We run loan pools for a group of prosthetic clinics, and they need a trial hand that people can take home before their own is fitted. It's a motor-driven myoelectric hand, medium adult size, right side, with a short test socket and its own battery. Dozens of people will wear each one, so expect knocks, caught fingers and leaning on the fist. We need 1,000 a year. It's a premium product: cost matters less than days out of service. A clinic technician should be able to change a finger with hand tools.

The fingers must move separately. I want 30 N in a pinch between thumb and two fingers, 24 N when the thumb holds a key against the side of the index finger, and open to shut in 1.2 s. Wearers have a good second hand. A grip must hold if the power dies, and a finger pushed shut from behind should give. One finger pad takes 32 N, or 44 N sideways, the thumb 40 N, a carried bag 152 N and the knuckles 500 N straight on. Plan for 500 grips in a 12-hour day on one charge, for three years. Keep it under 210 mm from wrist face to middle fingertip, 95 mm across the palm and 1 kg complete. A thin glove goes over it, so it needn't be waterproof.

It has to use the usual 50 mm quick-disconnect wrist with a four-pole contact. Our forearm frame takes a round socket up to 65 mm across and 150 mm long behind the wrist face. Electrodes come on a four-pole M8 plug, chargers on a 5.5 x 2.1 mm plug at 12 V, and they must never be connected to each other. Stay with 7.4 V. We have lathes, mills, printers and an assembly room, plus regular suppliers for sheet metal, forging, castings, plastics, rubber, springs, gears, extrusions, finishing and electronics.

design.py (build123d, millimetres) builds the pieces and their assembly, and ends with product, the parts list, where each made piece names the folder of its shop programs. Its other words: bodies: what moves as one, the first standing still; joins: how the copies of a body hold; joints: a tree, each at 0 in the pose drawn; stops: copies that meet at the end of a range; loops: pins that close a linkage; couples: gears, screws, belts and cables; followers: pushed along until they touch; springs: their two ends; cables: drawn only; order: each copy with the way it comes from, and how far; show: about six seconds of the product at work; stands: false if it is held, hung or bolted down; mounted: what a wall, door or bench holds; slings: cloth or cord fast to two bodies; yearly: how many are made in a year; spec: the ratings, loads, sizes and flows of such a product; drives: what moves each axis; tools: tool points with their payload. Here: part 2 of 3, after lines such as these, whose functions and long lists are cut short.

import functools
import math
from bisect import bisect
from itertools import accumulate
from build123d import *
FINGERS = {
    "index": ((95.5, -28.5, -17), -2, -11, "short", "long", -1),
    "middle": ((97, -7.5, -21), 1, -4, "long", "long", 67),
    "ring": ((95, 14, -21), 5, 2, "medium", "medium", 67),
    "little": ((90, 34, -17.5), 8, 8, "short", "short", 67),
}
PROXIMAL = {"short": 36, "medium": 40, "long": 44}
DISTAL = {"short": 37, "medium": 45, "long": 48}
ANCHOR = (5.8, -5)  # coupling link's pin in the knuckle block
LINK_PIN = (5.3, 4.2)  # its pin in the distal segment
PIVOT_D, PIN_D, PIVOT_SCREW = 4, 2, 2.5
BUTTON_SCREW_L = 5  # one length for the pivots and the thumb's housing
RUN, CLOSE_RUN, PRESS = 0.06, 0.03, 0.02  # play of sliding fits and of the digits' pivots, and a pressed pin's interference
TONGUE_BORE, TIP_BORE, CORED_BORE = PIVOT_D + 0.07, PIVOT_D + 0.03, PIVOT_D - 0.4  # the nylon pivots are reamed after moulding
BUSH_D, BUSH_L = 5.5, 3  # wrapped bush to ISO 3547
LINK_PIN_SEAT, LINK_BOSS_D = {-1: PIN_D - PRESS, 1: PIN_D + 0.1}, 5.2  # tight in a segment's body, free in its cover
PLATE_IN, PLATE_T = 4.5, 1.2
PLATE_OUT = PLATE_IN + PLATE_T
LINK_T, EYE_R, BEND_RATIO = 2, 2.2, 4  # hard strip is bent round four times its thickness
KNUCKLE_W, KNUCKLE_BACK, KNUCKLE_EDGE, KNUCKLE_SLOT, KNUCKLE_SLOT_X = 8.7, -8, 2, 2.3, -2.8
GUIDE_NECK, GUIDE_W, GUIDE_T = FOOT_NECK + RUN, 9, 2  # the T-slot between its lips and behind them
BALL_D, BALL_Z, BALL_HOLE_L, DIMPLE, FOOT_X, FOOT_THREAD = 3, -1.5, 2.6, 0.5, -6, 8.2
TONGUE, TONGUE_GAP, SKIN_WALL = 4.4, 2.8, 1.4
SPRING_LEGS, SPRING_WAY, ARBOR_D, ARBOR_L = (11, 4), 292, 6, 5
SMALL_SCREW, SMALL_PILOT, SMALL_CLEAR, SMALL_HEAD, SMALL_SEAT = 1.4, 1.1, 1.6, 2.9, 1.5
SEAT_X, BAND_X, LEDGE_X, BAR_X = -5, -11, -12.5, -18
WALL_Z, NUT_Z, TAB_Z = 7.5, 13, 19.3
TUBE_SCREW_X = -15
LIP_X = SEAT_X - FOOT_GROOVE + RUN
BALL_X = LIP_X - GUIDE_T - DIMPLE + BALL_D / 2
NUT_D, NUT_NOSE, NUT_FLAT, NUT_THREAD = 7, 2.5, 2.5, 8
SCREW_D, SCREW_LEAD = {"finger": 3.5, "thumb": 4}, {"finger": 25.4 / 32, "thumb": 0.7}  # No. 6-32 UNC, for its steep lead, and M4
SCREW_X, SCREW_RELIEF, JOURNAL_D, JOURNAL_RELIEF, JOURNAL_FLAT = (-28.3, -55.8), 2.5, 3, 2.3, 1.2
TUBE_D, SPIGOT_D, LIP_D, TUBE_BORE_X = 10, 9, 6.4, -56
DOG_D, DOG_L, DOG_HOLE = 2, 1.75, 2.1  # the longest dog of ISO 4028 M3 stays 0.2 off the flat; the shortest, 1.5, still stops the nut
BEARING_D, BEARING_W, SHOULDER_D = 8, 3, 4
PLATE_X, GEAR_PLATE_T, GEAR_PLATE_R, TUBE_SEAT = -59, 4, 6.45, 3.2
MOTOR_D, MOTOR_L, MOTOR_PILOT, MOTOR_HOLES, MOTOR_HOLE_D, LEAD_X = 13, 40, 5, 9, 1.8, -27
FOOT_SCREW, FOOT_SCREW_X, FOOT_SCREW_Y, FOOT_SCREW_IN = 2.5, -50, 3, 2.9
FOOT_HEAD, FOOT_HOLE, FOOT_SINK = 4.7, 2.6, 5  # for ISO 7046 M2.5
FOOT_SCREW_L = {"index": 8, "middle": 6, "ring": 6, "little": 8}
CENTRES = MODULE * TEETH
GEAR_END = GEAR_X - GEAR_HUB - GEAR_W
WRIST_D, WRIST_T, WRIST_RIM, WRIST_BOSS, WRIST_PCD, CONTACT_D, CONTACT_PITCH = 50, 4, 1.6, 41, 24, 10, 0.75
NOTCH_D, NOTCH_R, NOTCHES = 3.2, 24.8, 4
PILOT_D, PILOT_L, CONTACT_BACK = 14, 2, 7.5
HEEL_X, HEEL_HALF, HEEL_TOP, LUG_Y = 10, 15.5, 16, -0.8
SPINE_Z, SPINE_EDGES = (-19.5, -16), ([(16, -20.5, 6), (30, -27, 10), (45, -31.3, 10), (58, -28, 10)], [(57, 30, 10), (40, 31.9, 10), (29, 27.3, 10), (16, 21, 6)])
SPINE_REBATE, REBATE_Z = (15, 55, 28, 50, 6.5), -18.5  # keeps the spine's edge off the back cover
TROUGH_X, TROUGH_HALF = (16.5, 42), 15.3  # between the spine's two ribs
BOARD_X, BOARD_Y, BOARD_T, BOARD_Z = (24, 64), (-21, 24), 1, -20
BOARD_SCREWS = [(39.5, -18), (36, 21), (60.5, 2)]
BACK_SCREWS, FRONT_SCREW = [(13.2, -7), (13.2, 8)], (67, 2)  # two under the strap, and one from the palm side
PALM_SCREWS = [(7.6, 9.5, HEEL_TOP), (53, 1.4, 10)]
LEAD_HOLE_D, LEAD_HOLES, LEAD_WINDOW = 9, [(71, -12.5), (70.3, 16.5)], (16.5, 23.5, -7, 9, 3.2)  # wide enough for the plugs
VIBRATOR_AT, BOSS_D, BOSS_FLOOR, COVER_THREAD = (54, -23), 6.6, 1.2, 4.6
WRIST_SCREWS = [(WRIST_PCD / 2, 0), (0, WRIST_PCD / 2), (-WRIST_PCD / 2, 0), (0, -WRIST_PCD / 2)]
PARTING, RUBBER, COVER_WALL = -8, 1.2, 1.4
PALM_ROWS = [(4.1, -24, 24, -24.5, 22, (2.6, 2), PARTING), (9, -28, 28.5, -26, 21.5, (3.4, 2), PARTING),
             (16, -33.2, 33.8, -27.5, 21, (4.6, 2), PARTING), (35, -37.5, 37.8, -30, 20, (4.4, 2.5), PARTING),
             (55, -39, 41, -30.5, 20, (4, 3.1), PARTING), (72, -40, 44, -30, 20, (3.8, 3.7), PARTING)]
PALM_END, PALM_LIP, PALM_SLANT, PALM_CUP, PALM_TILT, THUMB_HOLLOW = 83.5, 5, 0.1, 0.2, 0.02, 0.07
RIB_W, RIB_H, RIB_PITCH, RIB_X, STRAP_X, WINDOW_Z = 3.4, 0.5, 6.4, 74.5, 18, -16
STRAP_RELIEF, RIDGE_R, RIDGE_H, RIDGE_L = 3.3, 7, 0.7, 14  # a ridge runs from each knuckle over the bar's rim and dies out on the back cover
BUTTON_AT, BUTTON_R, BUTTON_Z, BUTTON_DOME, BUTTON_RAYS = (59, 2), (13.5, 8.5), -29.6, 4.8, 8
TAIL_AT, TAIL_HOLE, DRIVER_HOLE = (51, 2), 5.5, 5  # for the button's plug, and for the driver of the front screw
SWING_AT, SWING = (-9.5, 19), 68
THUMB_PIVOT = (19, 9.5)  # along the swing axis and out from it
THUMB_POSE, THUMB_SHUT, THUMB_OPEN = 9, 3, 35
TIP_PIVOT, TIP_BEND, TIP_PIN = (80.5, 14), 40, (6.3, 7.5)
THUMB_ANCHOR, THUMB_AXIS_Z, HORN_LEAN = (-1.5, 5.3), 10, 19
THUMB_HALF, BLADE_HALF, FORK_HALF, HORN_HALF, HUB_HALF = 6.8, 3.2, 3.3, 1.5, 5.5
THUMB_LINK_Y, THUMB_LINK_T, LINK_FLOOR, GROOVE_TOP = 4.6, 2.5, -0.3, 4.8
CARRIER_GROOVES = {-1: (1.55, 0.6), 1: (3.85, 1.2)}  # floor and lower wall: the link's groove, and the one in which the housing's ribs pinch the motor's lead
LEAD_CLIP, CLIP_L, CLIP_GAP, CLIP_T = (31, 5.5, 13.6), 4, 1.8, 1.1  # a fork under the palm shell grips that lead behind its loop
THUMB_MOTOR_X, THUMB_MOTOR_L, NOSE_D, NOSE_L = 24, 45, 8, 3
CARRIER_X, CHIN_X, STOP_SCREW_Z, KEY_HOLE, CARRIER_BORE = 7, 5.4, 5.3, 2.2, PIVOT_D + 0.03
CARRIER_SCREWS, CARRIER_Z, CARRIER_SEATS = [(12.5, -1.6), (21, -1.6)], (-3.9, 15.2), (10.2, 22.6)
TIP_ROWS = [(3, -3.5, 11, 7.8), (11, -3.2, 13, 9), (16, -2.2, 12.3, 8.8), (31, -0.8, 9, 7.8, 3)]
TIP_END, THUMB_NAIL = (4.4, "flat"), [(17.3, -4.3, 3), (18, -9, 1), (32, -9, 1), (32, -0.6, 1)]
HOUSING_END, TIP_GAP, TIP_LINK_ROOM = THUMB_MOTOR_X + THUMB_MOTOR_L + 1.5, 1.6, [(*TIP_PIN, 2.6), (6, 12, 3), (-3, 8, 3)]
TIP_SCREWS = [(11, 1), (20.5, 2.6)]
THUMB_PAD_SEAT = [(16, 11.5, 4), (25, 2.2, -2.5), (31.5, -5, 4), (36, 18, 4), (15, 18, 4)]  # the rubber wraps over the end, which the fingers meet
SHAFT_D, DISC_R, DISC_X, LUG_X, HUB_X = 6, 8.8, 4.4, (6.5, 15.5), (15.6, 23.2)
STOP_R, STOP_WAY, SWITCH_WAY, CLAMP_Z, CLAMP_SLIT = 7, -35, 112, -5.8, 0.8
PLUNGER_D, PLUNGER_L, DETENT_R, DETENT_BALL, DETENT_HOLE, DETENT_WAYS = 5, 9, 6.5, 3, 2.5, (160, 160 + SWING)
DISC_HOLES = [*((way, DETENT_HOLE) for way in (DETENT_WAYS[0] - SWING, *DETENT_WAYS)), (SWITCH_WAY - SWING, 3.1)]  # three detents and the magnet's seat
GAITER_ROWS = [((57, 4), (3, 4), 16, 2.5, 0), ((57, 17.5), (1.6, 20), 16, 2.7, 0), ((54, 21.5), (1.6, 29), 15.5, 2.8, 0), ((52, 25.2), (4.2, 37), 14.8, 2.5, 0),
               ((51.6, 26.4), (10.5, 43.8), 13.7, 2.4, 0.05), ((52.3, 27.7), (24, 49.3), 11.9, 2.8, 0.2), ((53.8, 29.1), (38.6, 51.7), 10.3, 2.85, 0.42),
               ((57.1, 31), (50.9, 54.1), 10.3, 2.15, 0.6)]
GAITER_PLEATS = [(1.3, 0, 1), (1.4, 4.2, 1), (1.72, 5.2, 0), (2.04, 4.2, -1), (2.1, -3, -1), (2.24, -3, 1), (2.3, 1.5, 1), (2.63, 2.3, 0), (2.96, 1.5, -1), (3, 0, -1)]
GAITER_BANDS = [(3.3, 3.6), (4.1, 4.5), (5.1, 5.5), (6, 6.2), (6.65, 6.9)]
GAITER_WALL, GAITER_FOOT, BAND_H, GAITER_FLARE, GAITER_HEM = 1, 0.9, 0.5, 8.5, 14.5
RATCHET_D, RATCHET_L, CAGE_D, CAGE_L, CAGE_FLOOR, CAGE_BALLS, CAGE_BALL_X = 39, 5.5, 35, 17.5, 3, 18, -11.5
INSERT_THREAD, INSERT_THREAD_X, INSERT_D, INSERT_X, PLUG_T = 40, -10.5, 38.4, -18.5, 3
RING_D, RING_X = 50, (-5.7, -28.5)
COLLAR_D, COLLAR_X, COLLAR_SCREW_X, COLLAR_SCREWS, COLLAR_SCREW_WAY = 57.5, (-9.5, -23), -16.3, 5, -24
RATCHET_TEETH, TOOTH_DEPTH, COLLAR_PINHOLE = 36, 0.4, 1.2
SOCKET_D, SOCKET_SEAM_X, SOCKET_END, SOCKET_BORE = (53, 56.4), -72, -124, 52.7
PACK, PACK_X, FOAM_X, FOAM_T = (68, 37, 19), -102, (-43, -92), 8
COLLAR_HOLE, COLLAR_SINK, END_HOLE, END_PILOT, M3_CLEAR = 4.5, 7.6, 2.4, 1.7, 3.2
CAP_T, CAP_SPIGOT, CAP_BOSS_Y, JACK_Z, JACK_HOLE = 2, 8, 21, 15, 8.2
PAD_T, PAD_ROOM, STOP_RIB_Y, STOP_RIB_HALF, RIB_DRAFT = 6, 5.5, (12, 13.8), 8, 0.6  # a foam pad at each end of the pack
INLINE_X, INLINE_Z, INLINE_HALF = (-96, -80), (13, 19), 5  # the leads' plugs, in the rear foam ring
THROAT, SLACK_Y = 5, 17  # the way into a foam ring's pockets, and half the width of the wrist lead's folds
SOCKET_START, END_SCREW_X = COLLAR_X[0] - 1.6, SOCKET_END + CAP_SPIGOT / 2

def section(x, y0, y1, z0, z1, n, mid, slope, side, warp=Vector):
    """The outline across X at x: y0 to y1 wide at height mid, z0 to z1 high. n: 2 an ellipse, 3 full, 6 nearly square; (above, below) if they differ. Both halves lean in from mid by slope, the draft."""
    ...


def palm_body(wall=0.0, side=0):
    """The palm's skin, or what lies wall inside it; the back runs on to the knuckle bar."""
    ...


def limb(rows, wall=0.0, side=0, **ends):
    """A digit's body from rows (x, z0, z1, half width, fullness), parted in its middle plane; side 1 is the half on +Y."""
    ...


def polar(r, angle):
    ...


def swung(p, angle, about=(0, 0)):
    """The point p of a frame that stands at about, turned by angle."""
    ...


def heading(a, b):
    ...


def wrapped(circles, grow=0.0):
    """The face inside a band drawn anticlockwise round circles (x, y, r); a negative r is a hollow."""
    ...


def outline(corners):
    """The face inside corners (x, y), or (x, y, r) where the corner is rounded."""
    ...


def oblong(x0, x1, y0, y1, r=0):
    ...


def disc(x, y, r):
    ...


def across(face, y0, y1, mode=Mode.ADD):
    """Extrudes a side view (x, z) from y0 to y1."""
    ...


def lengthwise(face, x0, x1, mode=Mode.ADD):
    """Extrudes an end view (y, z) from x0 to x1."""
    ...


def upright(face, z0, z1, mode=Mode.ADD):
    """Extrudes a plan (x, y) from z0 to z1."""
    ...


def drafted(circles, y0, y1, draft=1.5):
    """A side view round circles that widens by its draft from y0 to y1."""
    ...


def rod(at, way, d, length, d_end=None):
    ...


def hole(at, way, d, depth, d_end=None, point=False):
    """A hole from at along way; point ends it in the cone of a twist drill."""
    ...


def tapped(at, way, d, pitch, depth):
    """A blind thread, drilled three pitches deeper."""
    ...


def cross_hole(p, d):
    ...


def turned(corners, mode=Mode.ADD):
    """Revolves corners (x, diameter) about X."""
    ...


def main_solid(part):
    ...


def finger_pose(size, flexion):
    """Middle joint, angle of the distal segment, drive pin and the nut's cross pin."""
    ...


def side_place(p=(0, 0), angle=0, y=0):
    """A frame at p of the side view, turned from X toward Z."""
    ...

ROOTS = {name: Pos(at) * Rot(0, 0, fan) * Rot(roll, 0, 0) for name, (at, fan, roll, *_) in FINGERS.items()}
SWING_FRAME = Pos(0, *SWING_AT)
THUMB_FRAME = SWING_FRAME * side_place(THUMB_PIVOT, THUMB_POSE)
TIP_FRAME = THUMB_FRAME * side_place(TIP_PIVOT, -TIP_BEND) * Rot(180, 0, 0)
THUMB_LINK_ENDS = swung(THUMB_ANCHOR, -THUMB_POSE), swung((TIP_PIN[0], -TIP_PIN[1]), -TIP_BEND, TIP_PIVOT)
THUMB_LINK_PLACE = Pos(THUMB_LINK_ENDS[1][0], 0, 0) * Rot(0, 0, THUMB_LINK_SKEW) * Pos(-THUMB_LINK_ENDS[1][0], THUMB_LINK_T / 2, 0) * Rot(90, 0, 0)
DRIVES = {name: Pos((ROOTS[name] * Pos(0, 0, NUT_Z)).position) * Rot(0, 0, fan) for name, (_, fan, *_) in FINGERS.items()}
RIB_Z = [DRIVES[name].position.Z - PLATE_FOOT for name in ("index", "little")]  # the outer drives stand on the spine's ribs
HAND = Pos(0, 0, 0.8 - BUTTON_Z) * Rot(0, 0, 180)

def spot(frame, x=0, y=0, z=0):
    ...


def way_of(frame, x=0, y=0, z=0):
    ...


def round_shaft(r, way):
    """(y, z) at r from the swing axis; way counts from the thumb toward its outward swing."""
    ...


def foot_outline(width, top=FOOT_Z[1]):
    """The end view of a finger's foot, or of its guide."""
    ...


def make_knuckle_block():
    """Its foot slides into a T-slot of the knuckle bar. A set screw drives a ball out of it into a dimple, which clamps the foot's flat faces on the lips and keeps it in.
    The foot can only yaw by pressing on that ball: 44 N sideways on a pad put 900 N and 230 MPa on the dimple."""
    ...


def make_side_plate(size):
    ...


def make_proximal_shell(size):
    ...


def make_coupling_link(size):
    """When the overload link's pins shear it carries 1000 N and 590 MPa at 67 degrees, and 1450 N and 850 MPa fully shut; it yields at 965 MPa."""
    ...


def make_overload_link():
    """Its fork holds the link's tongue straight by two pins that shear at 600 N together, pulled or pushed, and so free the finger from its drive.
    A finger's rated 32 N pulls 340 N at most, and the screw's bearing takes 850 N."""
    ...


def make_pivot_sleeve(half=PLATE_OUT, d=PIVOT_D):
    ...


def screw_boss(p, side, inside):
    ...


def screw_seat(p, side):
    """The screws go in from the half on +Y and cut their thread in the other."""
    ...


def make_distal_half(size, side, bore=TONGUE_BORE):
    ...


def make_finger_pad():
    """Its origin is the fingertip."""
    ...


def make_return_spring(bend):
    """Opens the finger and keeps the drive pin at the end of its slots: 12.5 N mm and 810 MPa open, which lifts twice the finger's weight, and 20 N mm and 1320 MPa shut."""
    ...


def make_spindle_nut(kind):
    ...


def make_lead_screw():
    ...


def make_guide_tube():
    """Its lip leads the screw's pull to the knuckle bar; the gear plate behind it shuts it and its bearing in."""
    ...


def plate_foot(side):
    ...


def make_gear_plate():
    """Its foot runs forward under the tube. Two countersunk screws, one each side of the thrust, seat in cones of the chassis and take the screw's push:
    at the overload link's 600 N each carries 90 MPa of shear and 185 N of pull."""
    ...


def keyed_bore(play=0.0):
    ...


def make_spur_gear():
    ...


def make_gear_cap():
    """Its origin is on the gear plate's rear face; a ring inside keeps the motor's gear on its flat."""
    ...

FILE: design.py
def make_thumb_tip_half(side, bore=TIP_BORE):
    with BuildPart() as room:
        add(limb(TIP_ROWS, SKIN_WALL, side, end=TIP_END))
        add(drafted([(7.5, -8, 1), (11, -8, 1), (17.3, -4.3, -4.4), (25, 2, 0.9), (12, 4.6, 1), (7.5, 0.5, 1)], -2 * side, 12 * side, -1), mode=Mode.INTERSECT)
    with BuildPart() as half:
        add(limb(TIP_ROWS, side=side, end=TIP_END))
        add(drafted([(0, -8, 4.9), (7, 1.5, -2), (*TIP_PIN, 3.3), (5, 16, 3), (-4, 10, 1)], -side, 12 * side), mode=Mode.SUBTRACT)
        add(drafted([(0, 0, 4), (4.6, -1.2, 1.2), (8.8, 5.5, 1.8), (*TIP_PIN, 3)], 0, side * TONGUE, -1))
        across(wrapped(TIP_LINK_ROOM), -side, side * TIP_GAP, Mode.SUBTRACT)
        add(room.part, mode=Mode.SUBTRACT)
        inside = limb(TIP_ROWS, SKIN_WALL / 2, side, end=TIP_END)
        for p in TIP_SCREWS:
            screw_boss(p, side, inside)
            screw_seat(p, side)
        add(drafted(THUMB_PAD_SEAT, -side, 12 * side, 0.7), mode=Mode.SUBTRACT)
        add(drafted(THUMB_NAIL, -side, 12 * side), mode=Mode.SUBTRACT)
        cross_hole((0, 0), bore)
        hole((TIP_PIN[0], 0, TIP_PIN[1]), (0, side, 0), LINK_PIN_SEAT[side], TONGUE)
    return half.part


def make_thumb_pad():
    with BuildPart() as pad:
        add(limb([(x + 0.2, z0, z1 + 0.4, w + 0.1, *n) for x, z0, z1, w, *n in TIP_ROWS], end=TIP_END))
        across(wrapped(THUMB_PAD_SEAT), -12, 12, Mode.INTERSECT)
        across(wrapped(THUMB_NAIL), -12, 12, Mode.SUBTRACT)
    return pad.part


def make_thumb_carrier():
    """The thumb's backbone: it holds the drive, guides the nut and turns on the bracket."""
    under, top = CARRIER_Z
    with BuildPart() as carrier:
        across(outline([(-3.3, -3.3, 3.29), (3.2, -3.3, 1.6), (CHIN_X - 0.6, -6), (8, -6), (8, under), (THUMB_MOTOR_X, under), (THUMB_MOTOR_X, top), (CARRIER_X, top),
                        (CARRIER_X, 3.3), (-3.3, 3.3, 3.29)]), -PLATE_OUT, PLATE_OUT)
        across(outline([(-5, -8), (CHIN_X, -8), (CHIN_X, 5), (-5, 5)]), -FORK_HALF, FORK_HALF, Mode.SUBTRACT)
        for side, (floor, low) in CARRIER_GROOVES.items():
            across(outline([(-0.7, 3.9), (6.4 - 1.8 * low, low, 3), (27, low), (27, GROOVE_TOP), (11.5, GROOVE_TOP, 3), (5, 8.2)]), side * floor, side * 7, Mode.SUBTRACT)
        hole((THUMB_MOTOR_X, 0, THUMB_AXIS_Z), (-1, 0, 0), NUT_D, 20)
        tapped((THUMB_MOTOR_X, 0, THUMB_AXIS_Z), (-1, 0, 0), NOSE_D, 0.5, NOSE_L + 1)
        cross_hole((0, 0), CARRIER_BORE)
        for p in CARRIER_SCREWS:
            cross_hole(p, PIVOT_SCREW)
    return carrier.part


def make_thumb_bracket():
    """Clamped on the swing shaft, where the fitter sets the thumb against the fingers; the nut's pin pushes in the slot of its hardened horn."""
    x0, x1 = HUB_X
    horn = [(*swung(p[:2], HORN_LEAN, THUMB_PIVOT), *p[2:]) for p in ((4.2, 0, 4), (2.9, 12, 1), (-2.9, 12, 1), (-3.3, 1, 4))]
    with BuildPart() as bracket:
        across(oblong(x0, x1, CLAMP_Z - 3.2, 5), -HUB_HALF, HUB_HALF)
        across(outline([(x0, 0), (x1, 0), (x1, THUMB_PIVOT[1] + 3.5, 3.4), (x0, THUMB_PIVOT[1] + 3.5, 3.4)]), -BLADE_HALF, BLADE_HALF)
        across(outline([(x1, 5), *horn, (x0, 5)]), -HORN_HALF, HORN_HALF)
        across(Pos(THUMB_PIVOT) * Rot(0, 0, HORN_LEAN) * oblong(-1.03, 1.03, THUMB_AXIS_Z - 1.4, 16, 1), -2, 2, Mode.SUBTRACT)
        across(oblong(x0, x1, -10, 0), -CLAMP_SLIT / 2, CLAMP_SLIT / 2, Mode.SUBTRACT)
        hole((x0, 0, 0), (1, 0, 0), SHAFT_D, x1 - x0)
        hole((x0 - 1, 0, STOP_SCREW_Z), (1, 0, 0), 3, 10)
        cross_hole(((x0 + x1) / 2, CLAMP_Z), 3)
        hole(((x0 + x1) / 2, 0, CLAMP_Z), (0, 1, 0), M3_CLEAR, HUB_HALF)
        cross_hole(THUMB_PIVOT, PIVOT_D - PRESS)
        cross_hole(swung(THUMB_ANCHOR, 0, THUMB_PIVOT), PIN_D)
    return bracket.part


def stop_notch():
    """The stop pin ends the swing at either end of this notch."""
    r = PIN_D / 2 + 0.02
    return wrapped([(*round_shaft(STOP_R, STOP_WAY - SWING), r), (*round_shaft(11, STOP_WAY - SWING), r), (*round_shaft(11, STOP_WAY), r), (*round_shaft(STOP_R, STOP_WAY), r)])


def make_swing_shaft(stock=0.0):
    """Its head carries the stop notch, the magnet and the holes in which two sprung balls hold it with 0.6 N m."""
    d, face = SHAFT_D - CLOSE_RUN + 2 * stock, LUG_X[0] - 0.05
    with BuildPart() as shaft:
        turned([(DISC_X, 0), (DISC_X, 2 * DISC_R), (face, 2 * DISC_R), (face, d), (HUB_X[1] - 0.5, d), (HUB_X[1], d - 0.8), (HUB_X[1], 0)])
        lengthwise(stop_notch(), DISC_X, face, Mode.SUBTRACT)
        for way, size in DISC_HOLES:
            hole((DISC_X, *round_shaft(DETENT_R, way)), (1, 0, 0), size, face - DISC_X)
        hole((DISC_X, 0, STOP_SCREW_Z), (1, 0, 0), KEY_HOLE, face - DISC_X)  # lets the key through to the stop screw
    return shaft.part


def thumb_link_eyes():
    """Both eyes in the link's own frame, and the way of their pins."""
    back = THUMB_LINK_PLACE.inverse()
    return [spot(back, x, y, z) for (x, z), y in zip(THUMB_LINK_ENDS, (-THUMB_LINK_Y, 0))], way_of(back, y=1)


def thumb_link_profile():
    """It dips under the motor."""
    root, tip = ((eye.X, eye.Y) for eye in thumb_link_eyes()[0])
    return wrapped([(*root, 2), (0.2, -0.2, -3.7), (9, 8.6, 7), (42, 20.3, 20), (70, 10.3, 10), (*tip, EYE_R), (70.5, 9, -6), (25, 13.35, -10), (11, 12.3, -8), (0, 0.5, 6.6)])


def make_thumb_link():
    """A flat strut that runs aslant from beside the bracket to the middle of the tip. The hardest pinch puts 107 N and 150 MPa on it,
    a tenth of its buckling load, and bows it by half of its 0.6 mm of room."""
    eyes, way = thumb_link_eyes()
    with BuildPart() as link:
        upright(thumb_link_profile(), 0, THUMB_LINK_T)
        for eye in eyes:
            hole(eye - way * THUMB_LINK_T, way, PIN_D + CLOSE_RUN, 2 * THUMB_LINK_T)
    return link.part


# ================================================================ Chassis, wrist and socket
def band_outline():
    """The knuckle bar's bright rim, flush with the back cover."""
    _, y0, y1, z0, z1, n, mid = PALM_ROWS[-1]
    rim = Face(section(0, y0 + RUBBER - 0.2, y1 - RUBBER + 0.2, z0 + RUBBER - 0.2, z1, n, mid, 0, -1))
    return Plane.YZ.to_local_coords(rim)


def knuckle_ridge(root):
    """The centre of a ridge in the end view, and the way out of the rim there."""
    rim = band_outline().edges().sort_by(SortBy.LENGTH)[-1]
    crest = rim.closest_points(Plane.YZ.to_local_coords(spot(root, (SEAT_X + BAND_X) / 2, 0, KNUCKLE_BACK)))[0]
    out = rim.tangent_at(crest).cross(Vector(0, 0, 1))
    out *= math.copysign(1, -out.Y)
    return crest - out * (RIDGE_R - RIDGE_H), out


def ridged_band():
    with BuildSketch() as band:
        add(band_outline())
        with Locations(*(knuckle_ridge(root)[0] for root in ROOTS.values())):
            Circle(RIDGE_R)
        fillet(band.vertices().filter_by_position(Axis.Y, -40, PARTING - 1), 2 * RIDGE_R)
    return band.face()


def heel_outline():
    """The end view of the heel, with the lug for the thumb's swing shaft."""
    top = SWING_AT[1] + 7.9
    return outline([(-9, SPINE_Z[0]), (9, SPINE_Z[0]), (HEEL_HALF, SPINE_Z[1]), (HEEL_HALF, 9), (12.5, HEEL_TOP), (LUG_Y, HEEL_TOP, 3.2), (LUG_Y, top, 3.5), (-HEEL_HALF, top, 6), (-HEEL_HALF, SPINE_Z[1])])


def foot_screw_heads(name):
    return [spot(DRIVES[name], *plate_foot(side)) - Vector(0, 0, FOOT_SCREW_L[name] - FOOT_SCREW_IN) for side in (-1, 1)]


def finger_guide():
    """The T-slot for a finger's foot, with the dimple for its ball."""
    with BuildPart() as guide:
        lengthwise(foot_outline(GUIDE_NECK, NUT_Z), SEAT_X + 1, LIP_X)
        lengthwise(foot_outline(GUIDE_W, NUT_Z), LIP_X, LIP_X - GUIDE_T)
        with Locations((BALL_X, 0, BALL_Z)):
            Sphere(BALL_D / 2, rotation=(0, 90, 0))
    return guide.part


def beside_lug():
    return outline([(HEEL_X, 50), (HEEL_X, LUG_Y + 0.5, 6.5), (100, LUG_Y + 0.5), (100, 50)])


def chassis_spine():
    """A channel from the heel to the knuckle bar, with a rib along each edge."""
    def at_bar(name, x, y, r=0):
        return *swung((BAR_X + x, y), FINGERS[name][1], FINGERS[name][0]), r

    front = [at_bar("index", 0, 0, 2.8), at_bar("index", 0, -4), at_bar("index", 3, -4), at_bar("ring", 3, 0), at_bar("little", 3, 3), at_bar("little", 0, 3), at_bar("little", 0, -1, 2.8)]
    with BuildPart() as spine:
        upright(outline([(HEEL_X, -HEEL_HALF), *SPINE_EDGES[0], *front, *SPINE_EDGES[1], (HEEL_X, HEEL_HALF)]), SPINE_Z[0], RIB_Z[0])
        upright(beside_lug(), RIB_Z[1], 0, Mode.SUBTRACT)
        trough = [*((x, -TROUGH_HALF, 6.5) for x in TROUGH_X), *bar_line(BAR_X)[1:7], *((x, TROUGH_HALF, 6.5) for x in TROUGH_X[::-1])]
        upright(outline(trough), SPINE_Z[1], 0, Mode.SUBTRACT)
        upright(oblong(*SPINE_REBATE), SPINE_Z[0], REBATE_Z, Mode.SUBTRACT)
    return spine.part


def make_chassis():
    low, high = (FINGERS[name][0][2] + WALL_Z for name in ("middle", "index"))
    with BuildPart() as heel:
        lengthwise(heel_outline(), WRIST_T, LUG_X[1])
        upright(beside_lug(), -30, 30, Mode.SUBTRACT)
    with BuildPart() as band:
        lengthwise(ridged_band(), 60, 100)
        upright(outline(bar_line(BAND_X) + bar_line(SEAT_X)[::-1]), -40, high, Mode.INTERSECT)
    with BuildPart() as chassis:
        # knuckle bar
        lengthwise(tab_outline(), 60, 100)
        upright(outline(bar_line(BAR_X) + bar_line(BAND_X + 1)[::-1]), -40, 10, Mode.INTERSECT)
        add(band.part)
        ends = tab_outline().bounding_box()
        for name, y, side in (("index", ends.min.X, -1), ("little", ends.max.X, 1)):  # fillets behind the rim
            at, fan, *_ = FINGERS[name]
            x = at[0] + BAND_X / math.cos(math.radians(fan)) - (y - at[1]) * math.tan(math.radians(fan))
            upright(outline([(x - 4, y), (x, y, 2.8), swung((0, 3.4 * side), fan, (x, y)), (x + 2, y), (x - 4, y - side)]), SPINE_Z[0], high)
        ledge = bar_line(LEDGE_X)
        upright(outline([*ledge, (120, 60), (120, -60)]), high, 10, Mode.SUBTRACT)
        inner = [swung((LEDGE_X, y), FINGERS[name][1], FINGERS[name][0]) for name, y in (("middle", -7.4), ("ring", 7.4))]
        upright(outline([(110, inner[0][1] - 12), (*inner[0], 3.2), *ledge[3:5], (*inner[1], 3.2), (110, inner[1][1] + 12)]), low, 10, Mode.SUBTRACT)
        # spine, heel and thumb lug
        add(chassis_spine())
        add(heel.part)
        upright(oblong(*LEAD_WINDOW), *SPINE_Z, Mode.SUBTRACT)
        for x, y in LEAD_HOLES:
            hole((x, y, SPINE_Z[0]), (0, 0, 1), LEAD_HOLE_D, 4)
        for x, y in BOARD_SCREWS:
            upright(disc(x, y, 2.5), SPINE_Z[0], BOARD_Z)
        for x, y, *_ in BOARD_SCREWS + BACK_SCREWS + PALM_SCREWS[1:]:
            tapped((x, y, BOARD_Z), (0, 0, 1), 2, 0.4, COVER_THREAD + SPINE_Z[0] - BOARD_Z)
        hole((*FRONT_SCREW, SPINE_Z[0]), (0, 0, 1), END_HOLE, 4)
        tapped(PALM_SCREWS[0], (0, 0, -1), 2, 0.4, COVER_THREAD)
        # finger guides and drive seats
        for name in FINGERS:
            add(ROOTS[name] * finger_guide(), mode=Mode.SUBTRACT)
            hole(spot(DRIVES[name], LEDGE_X + 1), way_of(DRIVES[name], x=-1), SPIGOT_D, 8)
            hole(spot(ROOTS[name], TUBE_SCREW_X, 0, NUT_Z), way_of(ROOTS[name], z=-1), 3, 17)  # square to the nut's flat
            for head in foot_screw_heads(name):
                rim = head - Vector(0, 0, (FOOT_SINK - FOOT_HEAD) / 2)
                hole(rim, (0, 0, -1), FOOT_SINK, 3)
                hole(rim, (0, 0, 1), FOOT_SINK, FOOT_SINK / 2, 0)
                hole(rim, (0, 0, 1), FOOT_HOLE, FOOT_SCREW_L[name])
        # wrist and swing shaft
        hole((WRIST_T, 0, 0), (1, 0, 0), PILOT_D, LUG_X[1] - WRIST_T)
        for y, z in WRIST_SCREWS:
            tapped((WRIST_T, y, z), (1, 0, 0), 3, 0.5, HEEL_X - WRIST_T)
        lengthwise(wrapped([(*SWING_AT, DISC_R + 0.3), (-30, SWING_AT[1], DISC_R + 0.3)]) + oblong(-30, 30, HEEL_TOP, 40), WRIST_T, LUG_X[0], Mode.SUBTRACT)
        for r, way, d in ((0, 0, SHAFT_D), *((DETENT_R, way, PLUNGER_D) for way in DETENT_WAYS), (STOP_R, STOP_WAY, PIN_D), (STOP_SCREW_Z, 0, KEY_HOLE)):
            hole(spot(SWING_FRAME, LUG_X[0], *round_shaft(r, way)), (1, 0, 0), d, LUG_X[1] - LUG_X[0])
    return chassis.part


def rim_notches():
    return [polar(NOTCH_R, 360 * k / NOTCHES) for k in range(NOTCHES)]


def make_wrist_plate():
    rim, pilot = WRIST_T - WRIST_RIM, PILOT_D - RUN
    with BuildPart() as plate:
        turned([(0, CONTACT_D), (0, WRIST_BOSS - 1), (0.5, WRIST_BOSS), (rim, WRIST_BOSS), (rim, WRIST_D - 0.8), (rim + 0.4, WRIST_D), (WRIST_T, WRIST_D), (WRIST_T, pilot),
                (WRIST_T + PILOT_L - 0.4, pilot), (WRIST_T + PILOT_L, pilot - 0.8), (WRIST_T + PILOT_L, CONTACT_D)])
        for y, z in WRIST_SCREWS:
            hole((0, y, z), (1, 0, 0), M3_CLEAR, WRIST_T)
        for y, z in rim_notches():
            hole((0, y, z), (1, 0, 0), NOTCH_D, WRIST_T)
    return plate.part


def collar_ways(between=False):
    return [Vector(0, *round_shaft(1, COLLAR_SCREW_WAY + 360 * (k + between / 2) / COLLAR_SCREWS)) for k in range(COLLAR_SCREWS)]


def collar_holes(d):
    for way in collar_ways():
        hole((COLLAR_SCREW_X, 0, 0), way, d, COLLAR_D)


def make_lamination_ring():
    x0, x1 = RING_X
    bore, floor = INSERT_D + 0.1, INSERT_X - PLUG_T - 4
    with BuildPart() as ring:
        turned([(x0, INSERT_THREAD), (x0, RING_D - 3), (x0 - 1.5, RING_D), (x1 + 0.5, RING_D), (x1, RING_D - 1), (x1, 30), (floor, 30), (floor, bore), (INSERT_THREAD_X - 3, bore),
                (INSERT_THREAD_X - 3, INSERT_THREAD + 0.4), (INSERT_THREAD_X - 1, INSERT_THREAD + 0.4), (INSERT_THREAD_X - 1, INSERT_THREAD)])
        collar_holes(4)
    return ring.part


def make_collar():
    x0, x1 = COLLAR_X
    bore = SOCKET_D[0] + 0.6
    with BuildPart() as collar:
        turned([(x0, RING_D + 0.1), (x0, COLLAR_D - 1.6), (x0 - 0.8, COLLAR_D), (x1 + 0.5, COLLAR_D), (x1, COLLAR_D - 1), (x1, bore), (x0 - 1.5, bore), (x0 - 1.5, RING_D + 0.1)])
        collar_holes(COLLAR_HOLE)
        for way in collar_ways():
            hole(Vector(COLLAR_SCREW_X, 0, 0) + way * COLLAR_D / 2, -way, COLLAR_SINK, 1.8, COLLAR_SINK - 3.6)
        for way in collar_ways(between=True):
            hole((COLLAR_SCREW_X, 0, 0), way, COLLAR_PINHOLE, COLLAR_D)
    return collar.part


def socket_moulding():
    x0, seam = SOCKET_START, sum(SOCKET_D) / 2 - 0.2
    with BuildPart() as tube:
        turned([(x0, RING_D + 0.15), (x0, SOCKET_D[0]), (SOCKET_SEAM_X, seam), (SOCKET_SEAM_X, seam + 0.8), (SOCKET_END, SOCKET_D[1]), (SOCKET_END, SOCKET_BORE)])
    return tube.part


def make_socket_tube():
    with BuildPart() as tube:
        add(socket_moulding())
        collar_holes(COLLAR_HOLE)
        cross_end_holes(END_HOLE)
    return tube.part


def cross_end_holes(d):
    for side in (-1, 1):
        hole((END_SCREW_X, side * (CAP_BOSS_Y - 1), 0), (0, side, 0), d, 10)

def end_cap_moulding():
    """Closes the socket and carries switch, jacks, charger and fuse; two ribs stop the pack short of the switch's tags."""
    x = SOCKET_END
    with BuildPart() as cap:
        turned([(x - CAP_T, 0), (x - CAP_T, SOCKET_D[1] - 0.2, 1), (x, SOCKET_D[1]), (x, SOCKET_BORE - 0.7), (x + CAP_SPIGOT, SOCKET_BORE - 1),
                (x + CAP_SPIGOT, SOCKET_BORE - 6), (x, SOCKET_BORE - 6.4), (x, 0)])
        for side in (-1, 1):  # bosses for the screws
            boss = oblong(*sorted((side * CAP_BOSS_Y, side * (SOCKET_BORE / 2 - 1.5))), -2.3, 2.3, 1)
            extrude(Plane.YZ.offset(x) * boss, CAP_SPIGOT - 1, dir=(1, 0, 0), taper=1)
            rib = oblong(*sorted(side * y for y in STOP_RIB_Y), -STOP_RIB_HALF, STOP_RIB_HALF, 0.5)
            extrude(Plane.YZ.offset(x) * rib, PACK_X - PAD_ROOM - x, dir=(1, 0, 0), taper=RIB_DRAFT)
        lengthwise(oblong(-9.6, 9.6, -6.45, 6.45), x - CAP_T, x, Mode.SUBTRACT)
        for side in (-1, 1):
            hole((x - CAP_T, 0, side * JACK_Z), (1, 0, 0), JACK_HOLE, CAP_T)
    return cap.part


def make_end_cap():
    with BuildPart() as cap:
        add(end_cap_moulding())
        cross_end_holes(END_PILOT)
    return cap.part


def pack_outline(grow=0.0):
    return wrapped([(s * (PACK[1] - PACK[2]) / 2, 0, PACK[2] / 2 + grow) for s in (-1, 1)])


def make_foam_ring():
    """Squeezed between battery and socket. The pockets for the leads and their plugs open to its rim, so a lead is laid in from the side and slides through."""
    with BuildPart() as ring:
        upright(disc(0, 0, SOCKET_BORE / 2), 0, FOAM_T)
        upright(pack_outline(-0.5), 0, FOAM_T, Mode.SUBTRACT)
        for turn in (0, 180):
            pocket = oblong(0.5 - INLINE_HALF, INLINE_HALF - 0.5, INLINE_Z[0] + 0.5, INLINE_Z[1] - 0.5, 1) + oblong(-THROAT / 2, THROAT / 2, INLINE_Z[0] + 1, SOCKET_BORE)
            upright(Rot(0, 0, turn) * pocket, 0, FOAM_T, Mode.SUBTRACT)
    return ring.part


def make_end_pad():
    """Cushions the pack against the lamination ring or the end cap's ribs."""
    with BuildPart() as pad:
        upright(pack_outline(), 0, PAD_T)
    return pad.part


def make_main_board():
    """Its parts face the back cover, so its Y runs against the hand's."""
    with BuildPart() as board:
        upright(oblong(*BOARD_X, -BOARD_Y[1], -BOARD_Y[0], 2), 0, BOARD_T)
        with Locations(*((x, -y) for x, y in BOARD_SCREWS)):
            Hole(1.1)
    return board.part


# ================================================================ Covers
def bar_line(x, r=3.2):
    """The plan of the knuckle bar's face at x of each finger, from the thumb side across."""
    points = []
    for k, (at, fan, *_) in enumerate(FINGERS.values()):
        points += [(*swung((x, y), fan, at), r) for y in (-7.4 if k else -20, 7.4 if k < 3 else 20)]
    return [points[0][:2], *points[1:-1], points[-1][:2]]


def tab_outline(grow=0.0, sides=0.0, flare=0.0):
    """The end view of the ledge, with a tab round each spindle nut; flare widens its foot."""
    points = [spot(root, LEDGE_X, y + math.copysign(grow, y) * (abs(y) < 5 or k in (0, 3)) / 2, z + grow) for k, root in enumerate(ROOTS.values())
              for y, z in ((-7, TAB_Z - 3), (-4.2, TAB_Z), (4.2, TAB_Z), (7, TAB_Z - 3))]
    corners = [(p.Y, p.Z) for p in points]
    for k in (11, 7, 3):
        corners[k:k + 2] = [((corners[k][0] + corners[k + 1][0]) / 2, min(corners[k][1], corners[k + 1][1]), 3.2)]
    (y0, z0), (y1, z1) = corners[0], corners[-1]
    y0, y1 = y0 - sides, y1 + sides
    return outline([(y0 - 1.5 * grow - flare, SPINE_Z[0]), (y1 + 1.5 * grow + flare, SPINE_Z[0]), (y1 + grow / 2, z1), *corners[-2:0:-1], (y0 - grow / 2, z0)])


def gaiter_section(t, grow, pleat=0.0, lift=0.0):
    """The gaiter's section at t of the way from palm to cuff. A pleat is deepest at the web and toward the little finger, and dies out at the heel."""
    k = min(max(int(t), 0), len(GAITER_ROWS) - 2)
    rows, f = [[*r[0], *r[1], *r[2:]] for r in GAITER_ROWS], t - k
    bend = [[a - 2 * b + c for a, b, c in zip(*rows[i - 1:i + 2])] if 1 < i < len(rows) - 1 else [0] * 7 for i in (k, k + 1)]
    x0, z0, x1, z1, half, n, taper = (u + (v - u) * f - f * (1 - f) * ((1 - f) * p + f * q) / 2 for u, v, p, q in zip(*rows[k:k + 2], *bend))
    web, heel = Vector(x0, 0, z0 - SWING_AT[1]), Vector(x1, 0, z1 - SWING_AT[1])
    up, length = (heel - web).normalized(), (heel - web).length
    place = Plane(origin=web, x_dir=up.cross(Vector(0, -1, 0)), z_dir=(0, -1, 0))
    flare = GAITER_FLARE * min(max((4 - t + 0.25 * min(grow, 0)) / 3, 0), 1)  # on the side to which the thumb swings

    def pleated(p):
        at_heel, width = (p.Y / length) ** 3, 1 + taper * (p.Y / length - 0.5)
        return Vector(p.X, p.Y, p.Z * (width + (0.2 * pleat * (1 - at_heel) - 0.45 * flare * at_heel if p.Z > 0 else pleat * (1 - at_heel)) / half))

    return SWING_FRAME * (place * section(lift, -min(grow, 0.3 * grow) - 0.7 * pleat, length + grow, -half - grow, half + flare + grow, (n + 0.2 * flare, n), 0, 0, 0, pleated))


@functools.cache
def gaiter_body(wall=0.0):
    last = len(GAITER_ROWS) - 1
    if wall:
        stops = [(-0.1 * wall, -wall), (1, -wall), *((t, -wall, out, way * wall) for t, out, way in GAITER_PLEATS if way), *((t, -wall, 0, -0.3 * wall * (t < 5)) for band in GAITER_BANDS for t in band), (last + 0.1 * wall, -wall)]
    else:
        stops = [(0, 0), (1, 0), *((t, 0, out) for t, out, _ in GAITER_PLEATS), *(stop for a, b in GAITER_BANDS for stop in ((a - 0.07, 0), (a, BAND_H), (b, BAND_H), (b + 0.07, 0))), (last, 0)]
    rings = [gaiter_section(*stop) for stop in stops]
    bands = [Face.make_surface_from_curves(e, f) for a, b in zip(rings, rings[1:]) for e, f in zip(a.edges(), b.edges())]
    return Solid(Shell([Face(rings[0]), *bands, Face(rings[-1])])).fix()


def thumb_opening():
    return Pos(0, SWING_AT[0]) * outline([(0, -9.5), (7, -9.5, 4), (20, -21, 10), (54, -21.5, 8), (50, 11, 13), (17, 12, 10), (7, 9, 4), (0, 9)])


def make_gaiter():
    """Of 30 Shore A. Its cuff is stretched 5% into the housing's waist, and it is glued to the palm by a foot that turns inward."""
    with BuildPart() as foot:
        add(palm_body(-GAITER_FOOT))
        upright(thumb_opening(), 0, 40, Mode.SUBTRACT)
    with BuildPart() as room:
        add(gaiter_body(GAITER_WALL) - foot.part)
        across(oblong(-1, STRAP_X, 0, GAITER_HEM + 1.5), -50, SWING_AT[0], Mode.SUBTRACT)  # closes the hem
    with BuildPart() as gaiter:
        add(gaiter_body())
        add(room.part, mode=Mode.SUBTRACT)
        add(palm_body(), mode=Mode.SUBTRACT)
        hole((-1, 0, 0), (1, 0, 0), WRIST_D + 0.4, WRIST_T + 3)  # clears the wrist plate
        across(oblong(-1, 70, 0, GAITER_HEM), -50, 20, Mode.SUBTRACT)
    return main_solid(gaiter.part)


def palm_ribs():
    """Four ribs cross the whole palm; two short ones and two on the thumb side stop at the gaiter."""
    with BuildSketch() as ribs:
        for k in range(6):
            x = RIB_X - k * RIB_PITCH
            if k < 4:
                SlotArc(Edge.make_three_point_arc((x + 1.5, -48), (x + 0.5, 0), (x - 13, 50)), RIB_W)
            else:
                SlotArc(Edge.make_three_point_arc((x + 0.5, 5 + 3 * (k - 4)), (x - 5, 25), (x - 13.5, 50)), RIB_W)
                SlotArc(Edge.make_three_point_arc((x + 1.5, -48), (x + 2, -40), (x + 2, -33)), RIB_W)
    return ribs.sketch


def make_palm_cover():
    with BuildPart() as ribs:
        upright(palm_ribs(), PARTING - 4, 30)
        add(palm_body(-RIB_H), mode=Mode.INTERSECT)
    with BuildPart() as cover:
        add(palm_body())
        add(ribs.part)
        add(palm_body(RUBBER), mode=Mode.SUBTRACT)
        across(oblong(STRAP_X, 110, -50, WINDOW_Z, 3), -60, 60, Mode.SUBTRACT)  # window for the back cover
        across(oblong(-10, WRIST_T + STRAP_RELIEF, -50, PARTING - 0.3, 3), -60, 60, Mode.SUBTRACT)
        upright(outline([(PALM_END - PALM_LIP + 60 * PALM_SLANT, -60), (110, -60), (110, 60), (PALM_END - PALM_LIP - 60 * PALM_SLANT, 60)]), -40, PARTING + 0.3, Mode.SUBTRACT)
        lengthwise(tab_outline(0.2), 72, 100, Mode.SUBTRACT)
        upright(thumb_opening(), 5, 40, Mode.SUBTRACT)
    return main_solid(cover.part)


def cover_boss(at, way, inside):
    """A well that carries a screw's head down to the chassis."""
    add(rod(at, way, BOSS_D, 12, BOSS_D + 0.5) & inside)
    hole(at, way, 2.3, 3)
    hole(Vector(at) + Vector(way) * BOSS_FLOOR, way, 4.3, 12, 4.8)


def make_palm_shell():
    """Carries the rubber palm."""
    with BuildPart() as shell:
        add(palm_body(RUBBER, 1))
        add(palm_body(RUBBER + COVER_WALL, 1), mode=Mode.SUBTRACT)
        for at in PALM_SCREWS:
            cover_boss(at, (0, 0, 1), palm_body(RUBBER + COVER_WALL / 2, 1))
        for side in (-1, 1):
            prong = Pos(LEAD_CLIP) * Pos(0, side * (CLIP_GAP + CLIP_T) / 2, -1.6) * oblong(-CLIP_L / 2, CLIP_L / 2, -CLIP_T / 2, CLIP_T / 2, 0.5)
            add(extrude(prong, 8, taper=-1, mode=Mode.PRIVATE) & palm_body(RUBBER + COVER_WALL / 2, 1))
        across(outline([(WRIST_T + 0.1, PARTING), (100, PARTING), (100, 30), (WRIST_T + 0.7, 30)]), -50, 50, Mode.INTERSECT)
        lengthwise(tab_outline(1.5, 1.2), 70, 100, Mode.SUBTRACT)  # clears the shut fingers
        upright(thumb_opening(), 5, 40, Mode.SUBTRACT)
        hole((*FRONT_SCREW, 5), (0, 0, 1), DRIVER_HOLE, 20)
    return shell.part


def make_back_cover():
    with BuildPart() as cover:
        add(palm_body(RUBBER, -1))
        with BuildSketch(Plane.XY.offset(BUTTON_Z)), Locations(BUTTON_AT):
            Ellipse(BUTTON_R[0] + 0.5, BUTTON_R[1] + 0.5)
        extrude(amount=1.3)
        for root in ROOTS.values():
            centre, out = (Plane.YZ.from_local_coords(v) for v in knuckle_ridge(root))
            add(rod(centre - out * 0.1 + Vector(spot(root, BAND_X + 2).X, 0, 0), way_of(root, -RIDGE_L) - out * RIDGE_H, 2 * RIDGE_R, 1.5 * RIDGE_L))
        add(palm_body(RUBBER + COVER_WALL, -1), mode=Mode.SUBTRACT)
        for x, y in BACK_SCREWS:
            cover_boss((x, y, SPINE_Z[0]), (0, 0, -1), palm_body(RUBBER + COVER_WALL / 2, -1))
        add(rod((*FRONT_SCREW, SPINE_Z[0]), (0, 0, -1), 4.6, 12, 5) & palm_body(RUBBER + COVER_WALL / 2, -1))
        hole((*FRONT_SCREW, SPINE_Z[0]), (0, 0, -1), END_PILOT, 7.5)
        hole((*TAIL_AT, BUTTON_Z), (0, 0, 1), TAIL_HOLE, 4)
        plan = outline([(WRIST_T + 0.1, -60), *bar_line(BAND_X - 0.15), (WRIST_T + 0.1, 60)])
        upright(plan, PARTING, -32, Mode.INTERSECT)
    return cover.part


# ================================================================ Bought parts
def make_screw(d, length, head, drive, key, tip=None):
    """head: corners (z, diameter) from the shank up to the top; tip: (length, diameter) of the point."""
    point, end = tip or (0.12 * d, 0.76 * d)
    top = head[-1][0]
    with BuildPart() as screw:
        revolve(Plane.XZ * outline([(0, -length), (end / 2, -length), (d / 2, point - length), *((size / 2, z) for z, size in head), (0, top)]), Axis.Z)
        with BuildSketch(Plane.XY.offset(top)):
            if drive == "hex":
                RegularPolygon(key / 2, 6, major_radius=False)
            else:
                Rectangle(key, key / 4)
                Rectangle(key / 4, key)
        extrude(amount=-key * (0.7 if drive == "hex" else 0.4), mode=Mode.SUBTRACT)
    return screw.part


def pan_screw(d, length):
    return make_screw(d, length, [(0, d), (0, 2 * d), (0.36 * d, 2 * d), (0.66 * d, 1.7 * d), (0.8 * d, 1.2 * d)], "cross", 1.05 * d)


def tapping_screw(d, length):
    return make_screw(d, length, [(0, d), (0, 1.9 * d), (0.48 * d, 1.9 * d), (0.83 * d, 1.3 * d)], "cross", 1.05 * d, (0.8 * d, 0.2 * d))


def countersunk_screw(d, length, head, cross):
    return make_screw(d, length, [((d - head) / 2, d), (0, head)], "cross", cross)


def button_screw():
    return make_screw(PIVOT_SCREW, BUTTON_SCREW_L, [(0, PIVOT_SCREW), (0, 4.7), (0.25, 4.7), (0.9, 3.7), (1.4, 2)], "hex", 1.5)


def cap_screw(length):
    return make_screw(3, length, [(0, 3), (0, 5.5), (2.7, 5.5), (3, 5)], "hex", 2.5)


def set_screw(length, tip=None):
    return make_screw(3, length, [(0, 3)], "hex", 1.5, tip)


def make_dog_screw(length):
    with BuildPart() as screw:
        add(set_screw(length - DOG_L, (0.2, 2.6)))
        add(make_round((-length, DOG_D - 0.2), (0.1 - length, DOG_D), (DOG_L - length, DOG_D)))
    return screw.part


def make_round(*corners):
    """A bought part that is round about Z, from corners (z, diameter)."""
    with BuildPart() as part:
        revolve(Plane.XZ * outline([(0, corners[0][0]), *((d / 2, z) for z, d in corners), (0, corners[-1][0])]), Axis.Z)
    return part.part


def make_pin(length, d=PIN_D):
    return make_round((0, 0.8 * d), (0.1 * d, d), (length - 0.1 * d, d), (length, 0.8 * d))


def make_arbor():
    with BuildPart() as arbor:
        Cylinder(ARBOR_D / 2, ARBOR_L)
        Hole(PIVOT_D / 2)
    return arbor.part


def make_bush():
    with BuildPart() as bush:
        Cylinder(BUSH_D / 2, BUSH_L)
        Hole((PIVOT_D + CLOSE_RUN) / 2)
    return bush.part


def make_nut(d, flats, height):
    with BuildPart() as nut:
        with BuildSketch():
            RegularPolygon(flats / 2, 6, major_radius=False)
            Circle(d / 2, mode=Mode.SUBTRACT)
        extrude(amount=height)
    return nut.part


def make_ball(d=BALL_D):
    with BuildPart() as ball:
        Sphere(d / 2)
    return ball.part


def make_plunger():
    return make_round((DETENT_BALL + 0.5, DETENT_BALL + RUN), (0, DETENT_BALL + RUN), (0, PLUNGER_D), (PLUNGER_L, PLUNGER_D))


def make_bearing_ring(bore, outside):
    with BuildPart() as ring:
        turned([(0, bore), (0, outside), (BEARING_W, outside), (BEARING_W, bore)])
    return ring.part


def make_gear_motor():
    """Gearhead, motor and encoder along X from the mounting face."""
    with BuildPart() as motor:
        turned([(-1, JOURNAL_D + RUN), (-1, MOTOR_PILOT - 0.02), (0, MOTOR_PILOT - 0.02), (0, MOTOR_D), (10, MOTOR_D), (10.2, MOTOR_D - 0.4), (10.4, MOTOR_D),
                (MOTOR_L - 1, MOTOR_D), (MOTOR_L, MOTOR_D - 2), (MOTOR_L, 0), (4, 0), (4, JOURNAL_D + RUN)])
        across(oblong(LEAD_X - PLATE_X - 3, LEAD_X - PLATE_X + 3, -1.5, 1.5), 5, MOTOR_D / 2 + 1.3)
        for side in (-1, 1):
            hole((0, side * MOTOR_HOLES / 2, 0), (1, 0, 0), 1.6, 3)
    return motor.part


def make_motor_shaft():
    with BuildPart() as shaft:
        lengthwise(disc(0, 0, JOURNAL_D / 2), 3.95, -TUBE_SEAT)
        lengthwise(keyed_bore(), -TUBE_SEAT, GEAR_END - PLATE_X)
    return shaft.part


def make_thumb_motor():
    with BuildPart() as motor:
        turned([(-NOSE_L, SCREW_D["thumb"] + 0.1), (-NOSE_L, NOSE_D), (0, NOSE_D), (0, MOTOR_D), (16, MOTOR_D), (16.2, MOTOR_D - 0.4), (16.4, MOTOR_D),
                (THUMB_MOTOR_L - 1, MOTOR_D), (THUMB_MOTOR_L, MOTOR_D - 2), (THUMB_MOTOR_L, 0), (4, 0), (4, SCREW_D["thumb"] + 0.1)])
    return motor.part


def make_thumb_spindle():
    with BuildPart() as spindle:
        turned([(3.95, 0), (3.95, SCREW_D["thumb"]), (-15.2, SCREW_D["thumb"]), (-15.7, 3), (-15.7, 0)])
    return spindle.part


def make_coupling_head():
    """The hand's half of the wrist: ratchet and ball cage."""
    with BuildPart() as head:
        turned([(0, CONTACT_D + 3), (0, RATCHET_D - 1), (-0.5, RATCHET_D), (-2.2, RATCHET_D), (-2.7, RATCHET_D - 2), (-3.2, RATCHET_D), (-RATCHET_L, RATCHET_D), (-RATCHET_L, CAGE_D),
                (1 - CAGE_L, CAGE_D), (-CAGE_L, CAGE_D - 1.5), (-CAGE_L, 30.5), (-CAGE_FLOOR, 30.5), (-CAGE_FLOOR, CONTACT_D + 3)])
        with Locations(*((CAGE_BALL_X, *polar(CAGE_D / 2 - 0.6, 10 + 360 * k / CAGE_BALLS)) for k in range(CAGE_BALLS))):
            Sphere(BALL_D / 2, rotation=(0, 90, 0))
        gap = rod((TOOTH_DEPTH - RATCHET_L - 2, CAGE_D / 2 + 0.3, 0), (0, 1, 0), 4, 3)
        add([Rot(360 * k / RATCHET_TEETH, 0, 0) * gap for k in range(RATCHET_TEETH)], mode=Mode.SUBTRACT)
        for y, z in WRIST_SCREWS:
            hole((0, y, z), (-1, 0, 0), 3.2, CAGE_FLOOR)
    return head.part


def make_coupling_insert():
    x, bore = -RATCHET_L, CAGE_D + 0.08
    with BuildPart() as insert:
        turned([(x, bore), (x, INSERT_THREAD), (INSERT_THREAD_X, INSERT_THREAD), (INSERT_THREAD_X, INSERT_D), (INSERT_X, INSERT_D), (INSERT_X, bore), (CAGE_BALL_X - 1.5, bore),
                (CAGE_BALL_X - 1, bore + 1.9), (CAGE_BALL_X + 1, bore + 1.9), (CAGE_BALL_X + 1.5, bore)])
    return insert.part


def make_contact_socket():
    """It screws into the wrist plate from the hand's side."""
    seat = WRIST_T + PILOT_L
    with BuildPart() as socket:
        turned([(CONTACT_BACK, 0), (CONTACT_BACK, CONTACT_D + 2), (seat, CONTACT_D + 2), (seat, CONTACT_D), (0, CONTACT_D), (0, CONTACT_D - 1), (-14, CONTACT_D - 1), (-14, 6.06), (-2, 6.06), (-2, 0)])
    return socket.part


def make_contact_plug():
    back = INSERT_X - PLUG_T
    with BuildPart() as plug:
        turned([(-2.1, 0), (-2.1, 5), (-3, 6), (INSERT_X, 6), (INSERT_X, INSERT_D), (back - 4, INSERT_D), (back - 4, 33), (back, 33), (back, 0)])
    return plug.part


def make_battery():
    with BuildPart() as pack:
        lengthwise(pack_outline(), 0, PACK[0])
    return pack.part


def make_rocker_switch():
    with BuildPart() as switch:
        upright(oblong(-3.9, 3.9, -2.4, 2.4), -17.1, -11)
        upright(oblong(-9.5, 9.5, -6.35, 6.35), -11, 0)
        upright(oblong(-10.5, 10.5, -7.5, 7.5), 0, 2)
        across(outline([(-9.5, -7), (9.5, -7), (10.1, -CAP_T), (-10.1, -CAP_T)]), -2, 2)  # its two catches
        across(outline([(-8.3, 2), (8.3, 2), (8.3, 5.1), (-8.3, 3.1)]), -5, 5)
    return switch.part


def make_button():
    with BuildPart() as button:
        with BuildSketch():
            Ellipse(*BUTTON_R)
        extrude(amount=-0.5)
        with BuildSketch():
            with PolarLocations(BUTTON_DOME + 1, BUTTON_RAYS):
                Rectangle(BUTTON_R[0], 0.7, align=(Align.MIN, Align.CENTER))
            Ellipse(BUTTON_R[0] - 0.8, BUTTON_R[1] - 0.8, mode=Mode.INTERSECT)
            Circle(BUTTON_DOME)
        extrude(amount=-0.8)
    return button.part


def make_grommet():
    wall, r = SPINE_Z[1] - SPINE_Z[0], LEAD_HOLE_D / 2
    with BuildPart() as grommet:
        revolve(Plane.XZ * outline([(r - 1.5, -1.2, 0.8), (r + 1.5, -1.2, 0.8), (r + 1.5, 0), (r, 0), (r, wall), (r + 1.5, wall), (r + 1.5, wall + 1.2, 0.8), (r - 1.5, wall + 1.2, 0.8)]), Axis.Z)
    return grommet.part


def make_window_bush():
    """A short length of tube that takes the lead window's shape."""
    x0, x1, y0, y1, r = LEAD_WINDOW
    with BuildPart() as bush:
        upright(oblong(*LEAD_WINDOW) - oblong(x0 + 0.5, x1 - 0.5, y0 + 0.5, y1 - 0.5, r - 0.5), SPINE_Z[0] - 0.3, SPINE_Z[1] + 0.2)
    return bush.part


def make_block(x, y, z):
    """A potted or moulded bought part, between those limits."""
    with BuildPart() as block:
        upright(oblong(*x, *y), *z)
    return block.part


# ================================================================ Assembly
def facing(at, way):
    """Stands a part's Z along way."""
    return Plane(origin=at, z_dir=way).location


def sideways(p, y, side=1):
    return facing((p[0], y, p[1]), (0, side, 0))


class Finger:
    """The frames of one finger as drawn."""

    def __init__(self, number, name):
        self.n, self.name = number, name
        *_, self.size, self.tip, self.flexion = FINGERS[name]
        joint, angle, pin, nut = finger_pose(self.size, self.flexion)
        self.bend, self.nut_x = angle - self.flexion, nut[0]
        self.root, self.drive = HAND * ROOTS[name], HAND * DRIVES[name]
        self.proximal = self.root * side_place(angle=self.flexion)
        self.distal = self.root * side_place(joint, angle)
        self.link = self.root * side_place(ANCHOR, heading(ANCHOR, swung(LINK_PIN, angle, joint)))
        self.overload = self.root * side_place(nut, heading(nut, pin))
        self.nut = self.root * side_place(nut)
        self.tube, self.motor = self.root * Pos(0, 0, NUT_Z), self.drive * Pos(PLATE_X, 0, CENTRES)
        self.lead_side = -1 if number < 3 else 1

    def one(self, *pieces):
        return [f"{piece}-{self.n}" for piece in pieces]

    def each(self, piece, count):
        return [f"{piece}-{(self.n - 1) * count + k + 1}" for k in range(count)]

    def sized(self, piece):
        """The copy of a piece that comes in three lengths."""
        column = 4 if "distal" in piece else 3
        sizes = [row[column] for row in FINGERS.values()][:self.n]
        return f"{sizes[-1].capitalize()} {piece}-{sizes.count(sizes[-1])}"

    @property
    def spring(self):
        return "Index spring-1" if self.n == 1 else f"Return spring-{self.n - 1}"

    @property
    def foot_screws(self):
        return [f"{'Short' if self.n in (2, 3) else 'Long'} foot screw-{k + 2 * (self.n > 2)}" for k in (1, 2)]


fingers = [Finger(k + 1, name) for k, name in enumerate(FINGERS)]

if __name__ == "__main__":
    FLAT = Rot(90, 0, 0)  # lays a piece drawn in plan into the side view
    BOTH = (1, -1)
    swing, thumb, tip = HAND * SWING_FRAME, HAND * THUMB_FRAME, HAND * TIP_FRAME
    thumb_motor = thumb * Pos(THUMB_MOTOR_X, 0, THUMB_AXIS_Z)
    stop_tip = THUMB_PIVOT[0] + CHIN_X + (THUMB_PIVOT[1] - STOP_SCREW_Z - 1.1) * math.tan(math.radians(THUMB_SHUT))
    cone_apex = BALL_Z + BALL_D / math.sqrt(2) - (FOOT_X - BALL_X)
    cap_face, on_rib = SOCKET_END - CAP_T, Pos(SOCKET_END, STOP_RIB_Y[1], 0) * Rot(0, 0, -RIB_DRAFT)
    block, pad, sleeve, overload = make_knuckle_block(), make_finger_pad(), make_pivot_sleeve(), make_overload_link()
    shells, plates, links = ({size: make(size) for size in PROXIMAL} for make in (make_proximal_shell, make_side_plate, make_coupling_link))
    halves = {(size, side): make_distal_half(size, side) for size in DISTAL for side in BOTH}
    nut, screw, tube, gear_plate, gear, cap = make_spindle_nut("finger"), make_lead_screw(), make_guide_tube(), make_gear_plate(), make_spur_gear(), make_gear_cap()
    motor, shaft, inner_ring, outer_ring = make_gear_motor(), make_motor_shaft(), make_bearing_ring(JOURNAL_D, 5.46), make_bearing_ring(5.5, BEARING_D)
    pivot_screw, small_screw, cover_screw, pin, spring = button_screw(), tapping_screw(SMALL_SCREW, 5), pan_screw(2, 5), make_pin(8), make_return_spring(fingers[2].bend)
    pivots = [f.proximal * Pos(x, 0, 0) for f in fingers for x in (0, PROXIMAL[f.size])]

    def proximals(size, piece, *places):
        return [f.proximal * place * piece[size] for f in fingers if f.size == size for place in places]

    def distals(size, side):
        return [f.distal * halves[size, side] for f in fingers if f.tip == size]

    def foot_screws(*names):
        return [HAND * facing(head, (0, 0, -1)) * countersunk_screw(FOOT_SCREW, FOOT_SCREW_L[name], FOOT_HEAD, 2.4) for name in names for head in foot_screw_heads(name)]

    plate_places = Pos(0, PLATE_OUT, 0) * FLAT, Pos(0, -PLATE_IN, 0) * FLAT
    assembly = Compound(children=[
        HAND * make_socket_tube(),  # Socket tube-1
        HAND * make_collar(),  # Collar-1
        HAND * make_lamination_ring(),  # Lamination ring-1
        *[HAND * facing(Vector(COLLAR_SCREW_X, 0, 0) + way * (COLLAR_D / 2 - 0.05), way) * countersunk_screw(4, 8, 7.5, 4.4) for way in collar_ways()],  # Collar screw
        HAND * make_end_cap(),  # End cap-1
        *[HAND * sideways((END_SCREW_X, 0), s * (SOCKET_D[1] / 2 - 0.03), s) * tapping_screw(2.2, 6.5) for s in BOTH],  # End cap screw
        HAND * Pos(PACK_X, 0, 0) * make_battery(),  # Battery-1
        *[HAND * Plane.YZ.offset(x).location * make_foam_ring() for x in FOAM_X],  # Foam ring
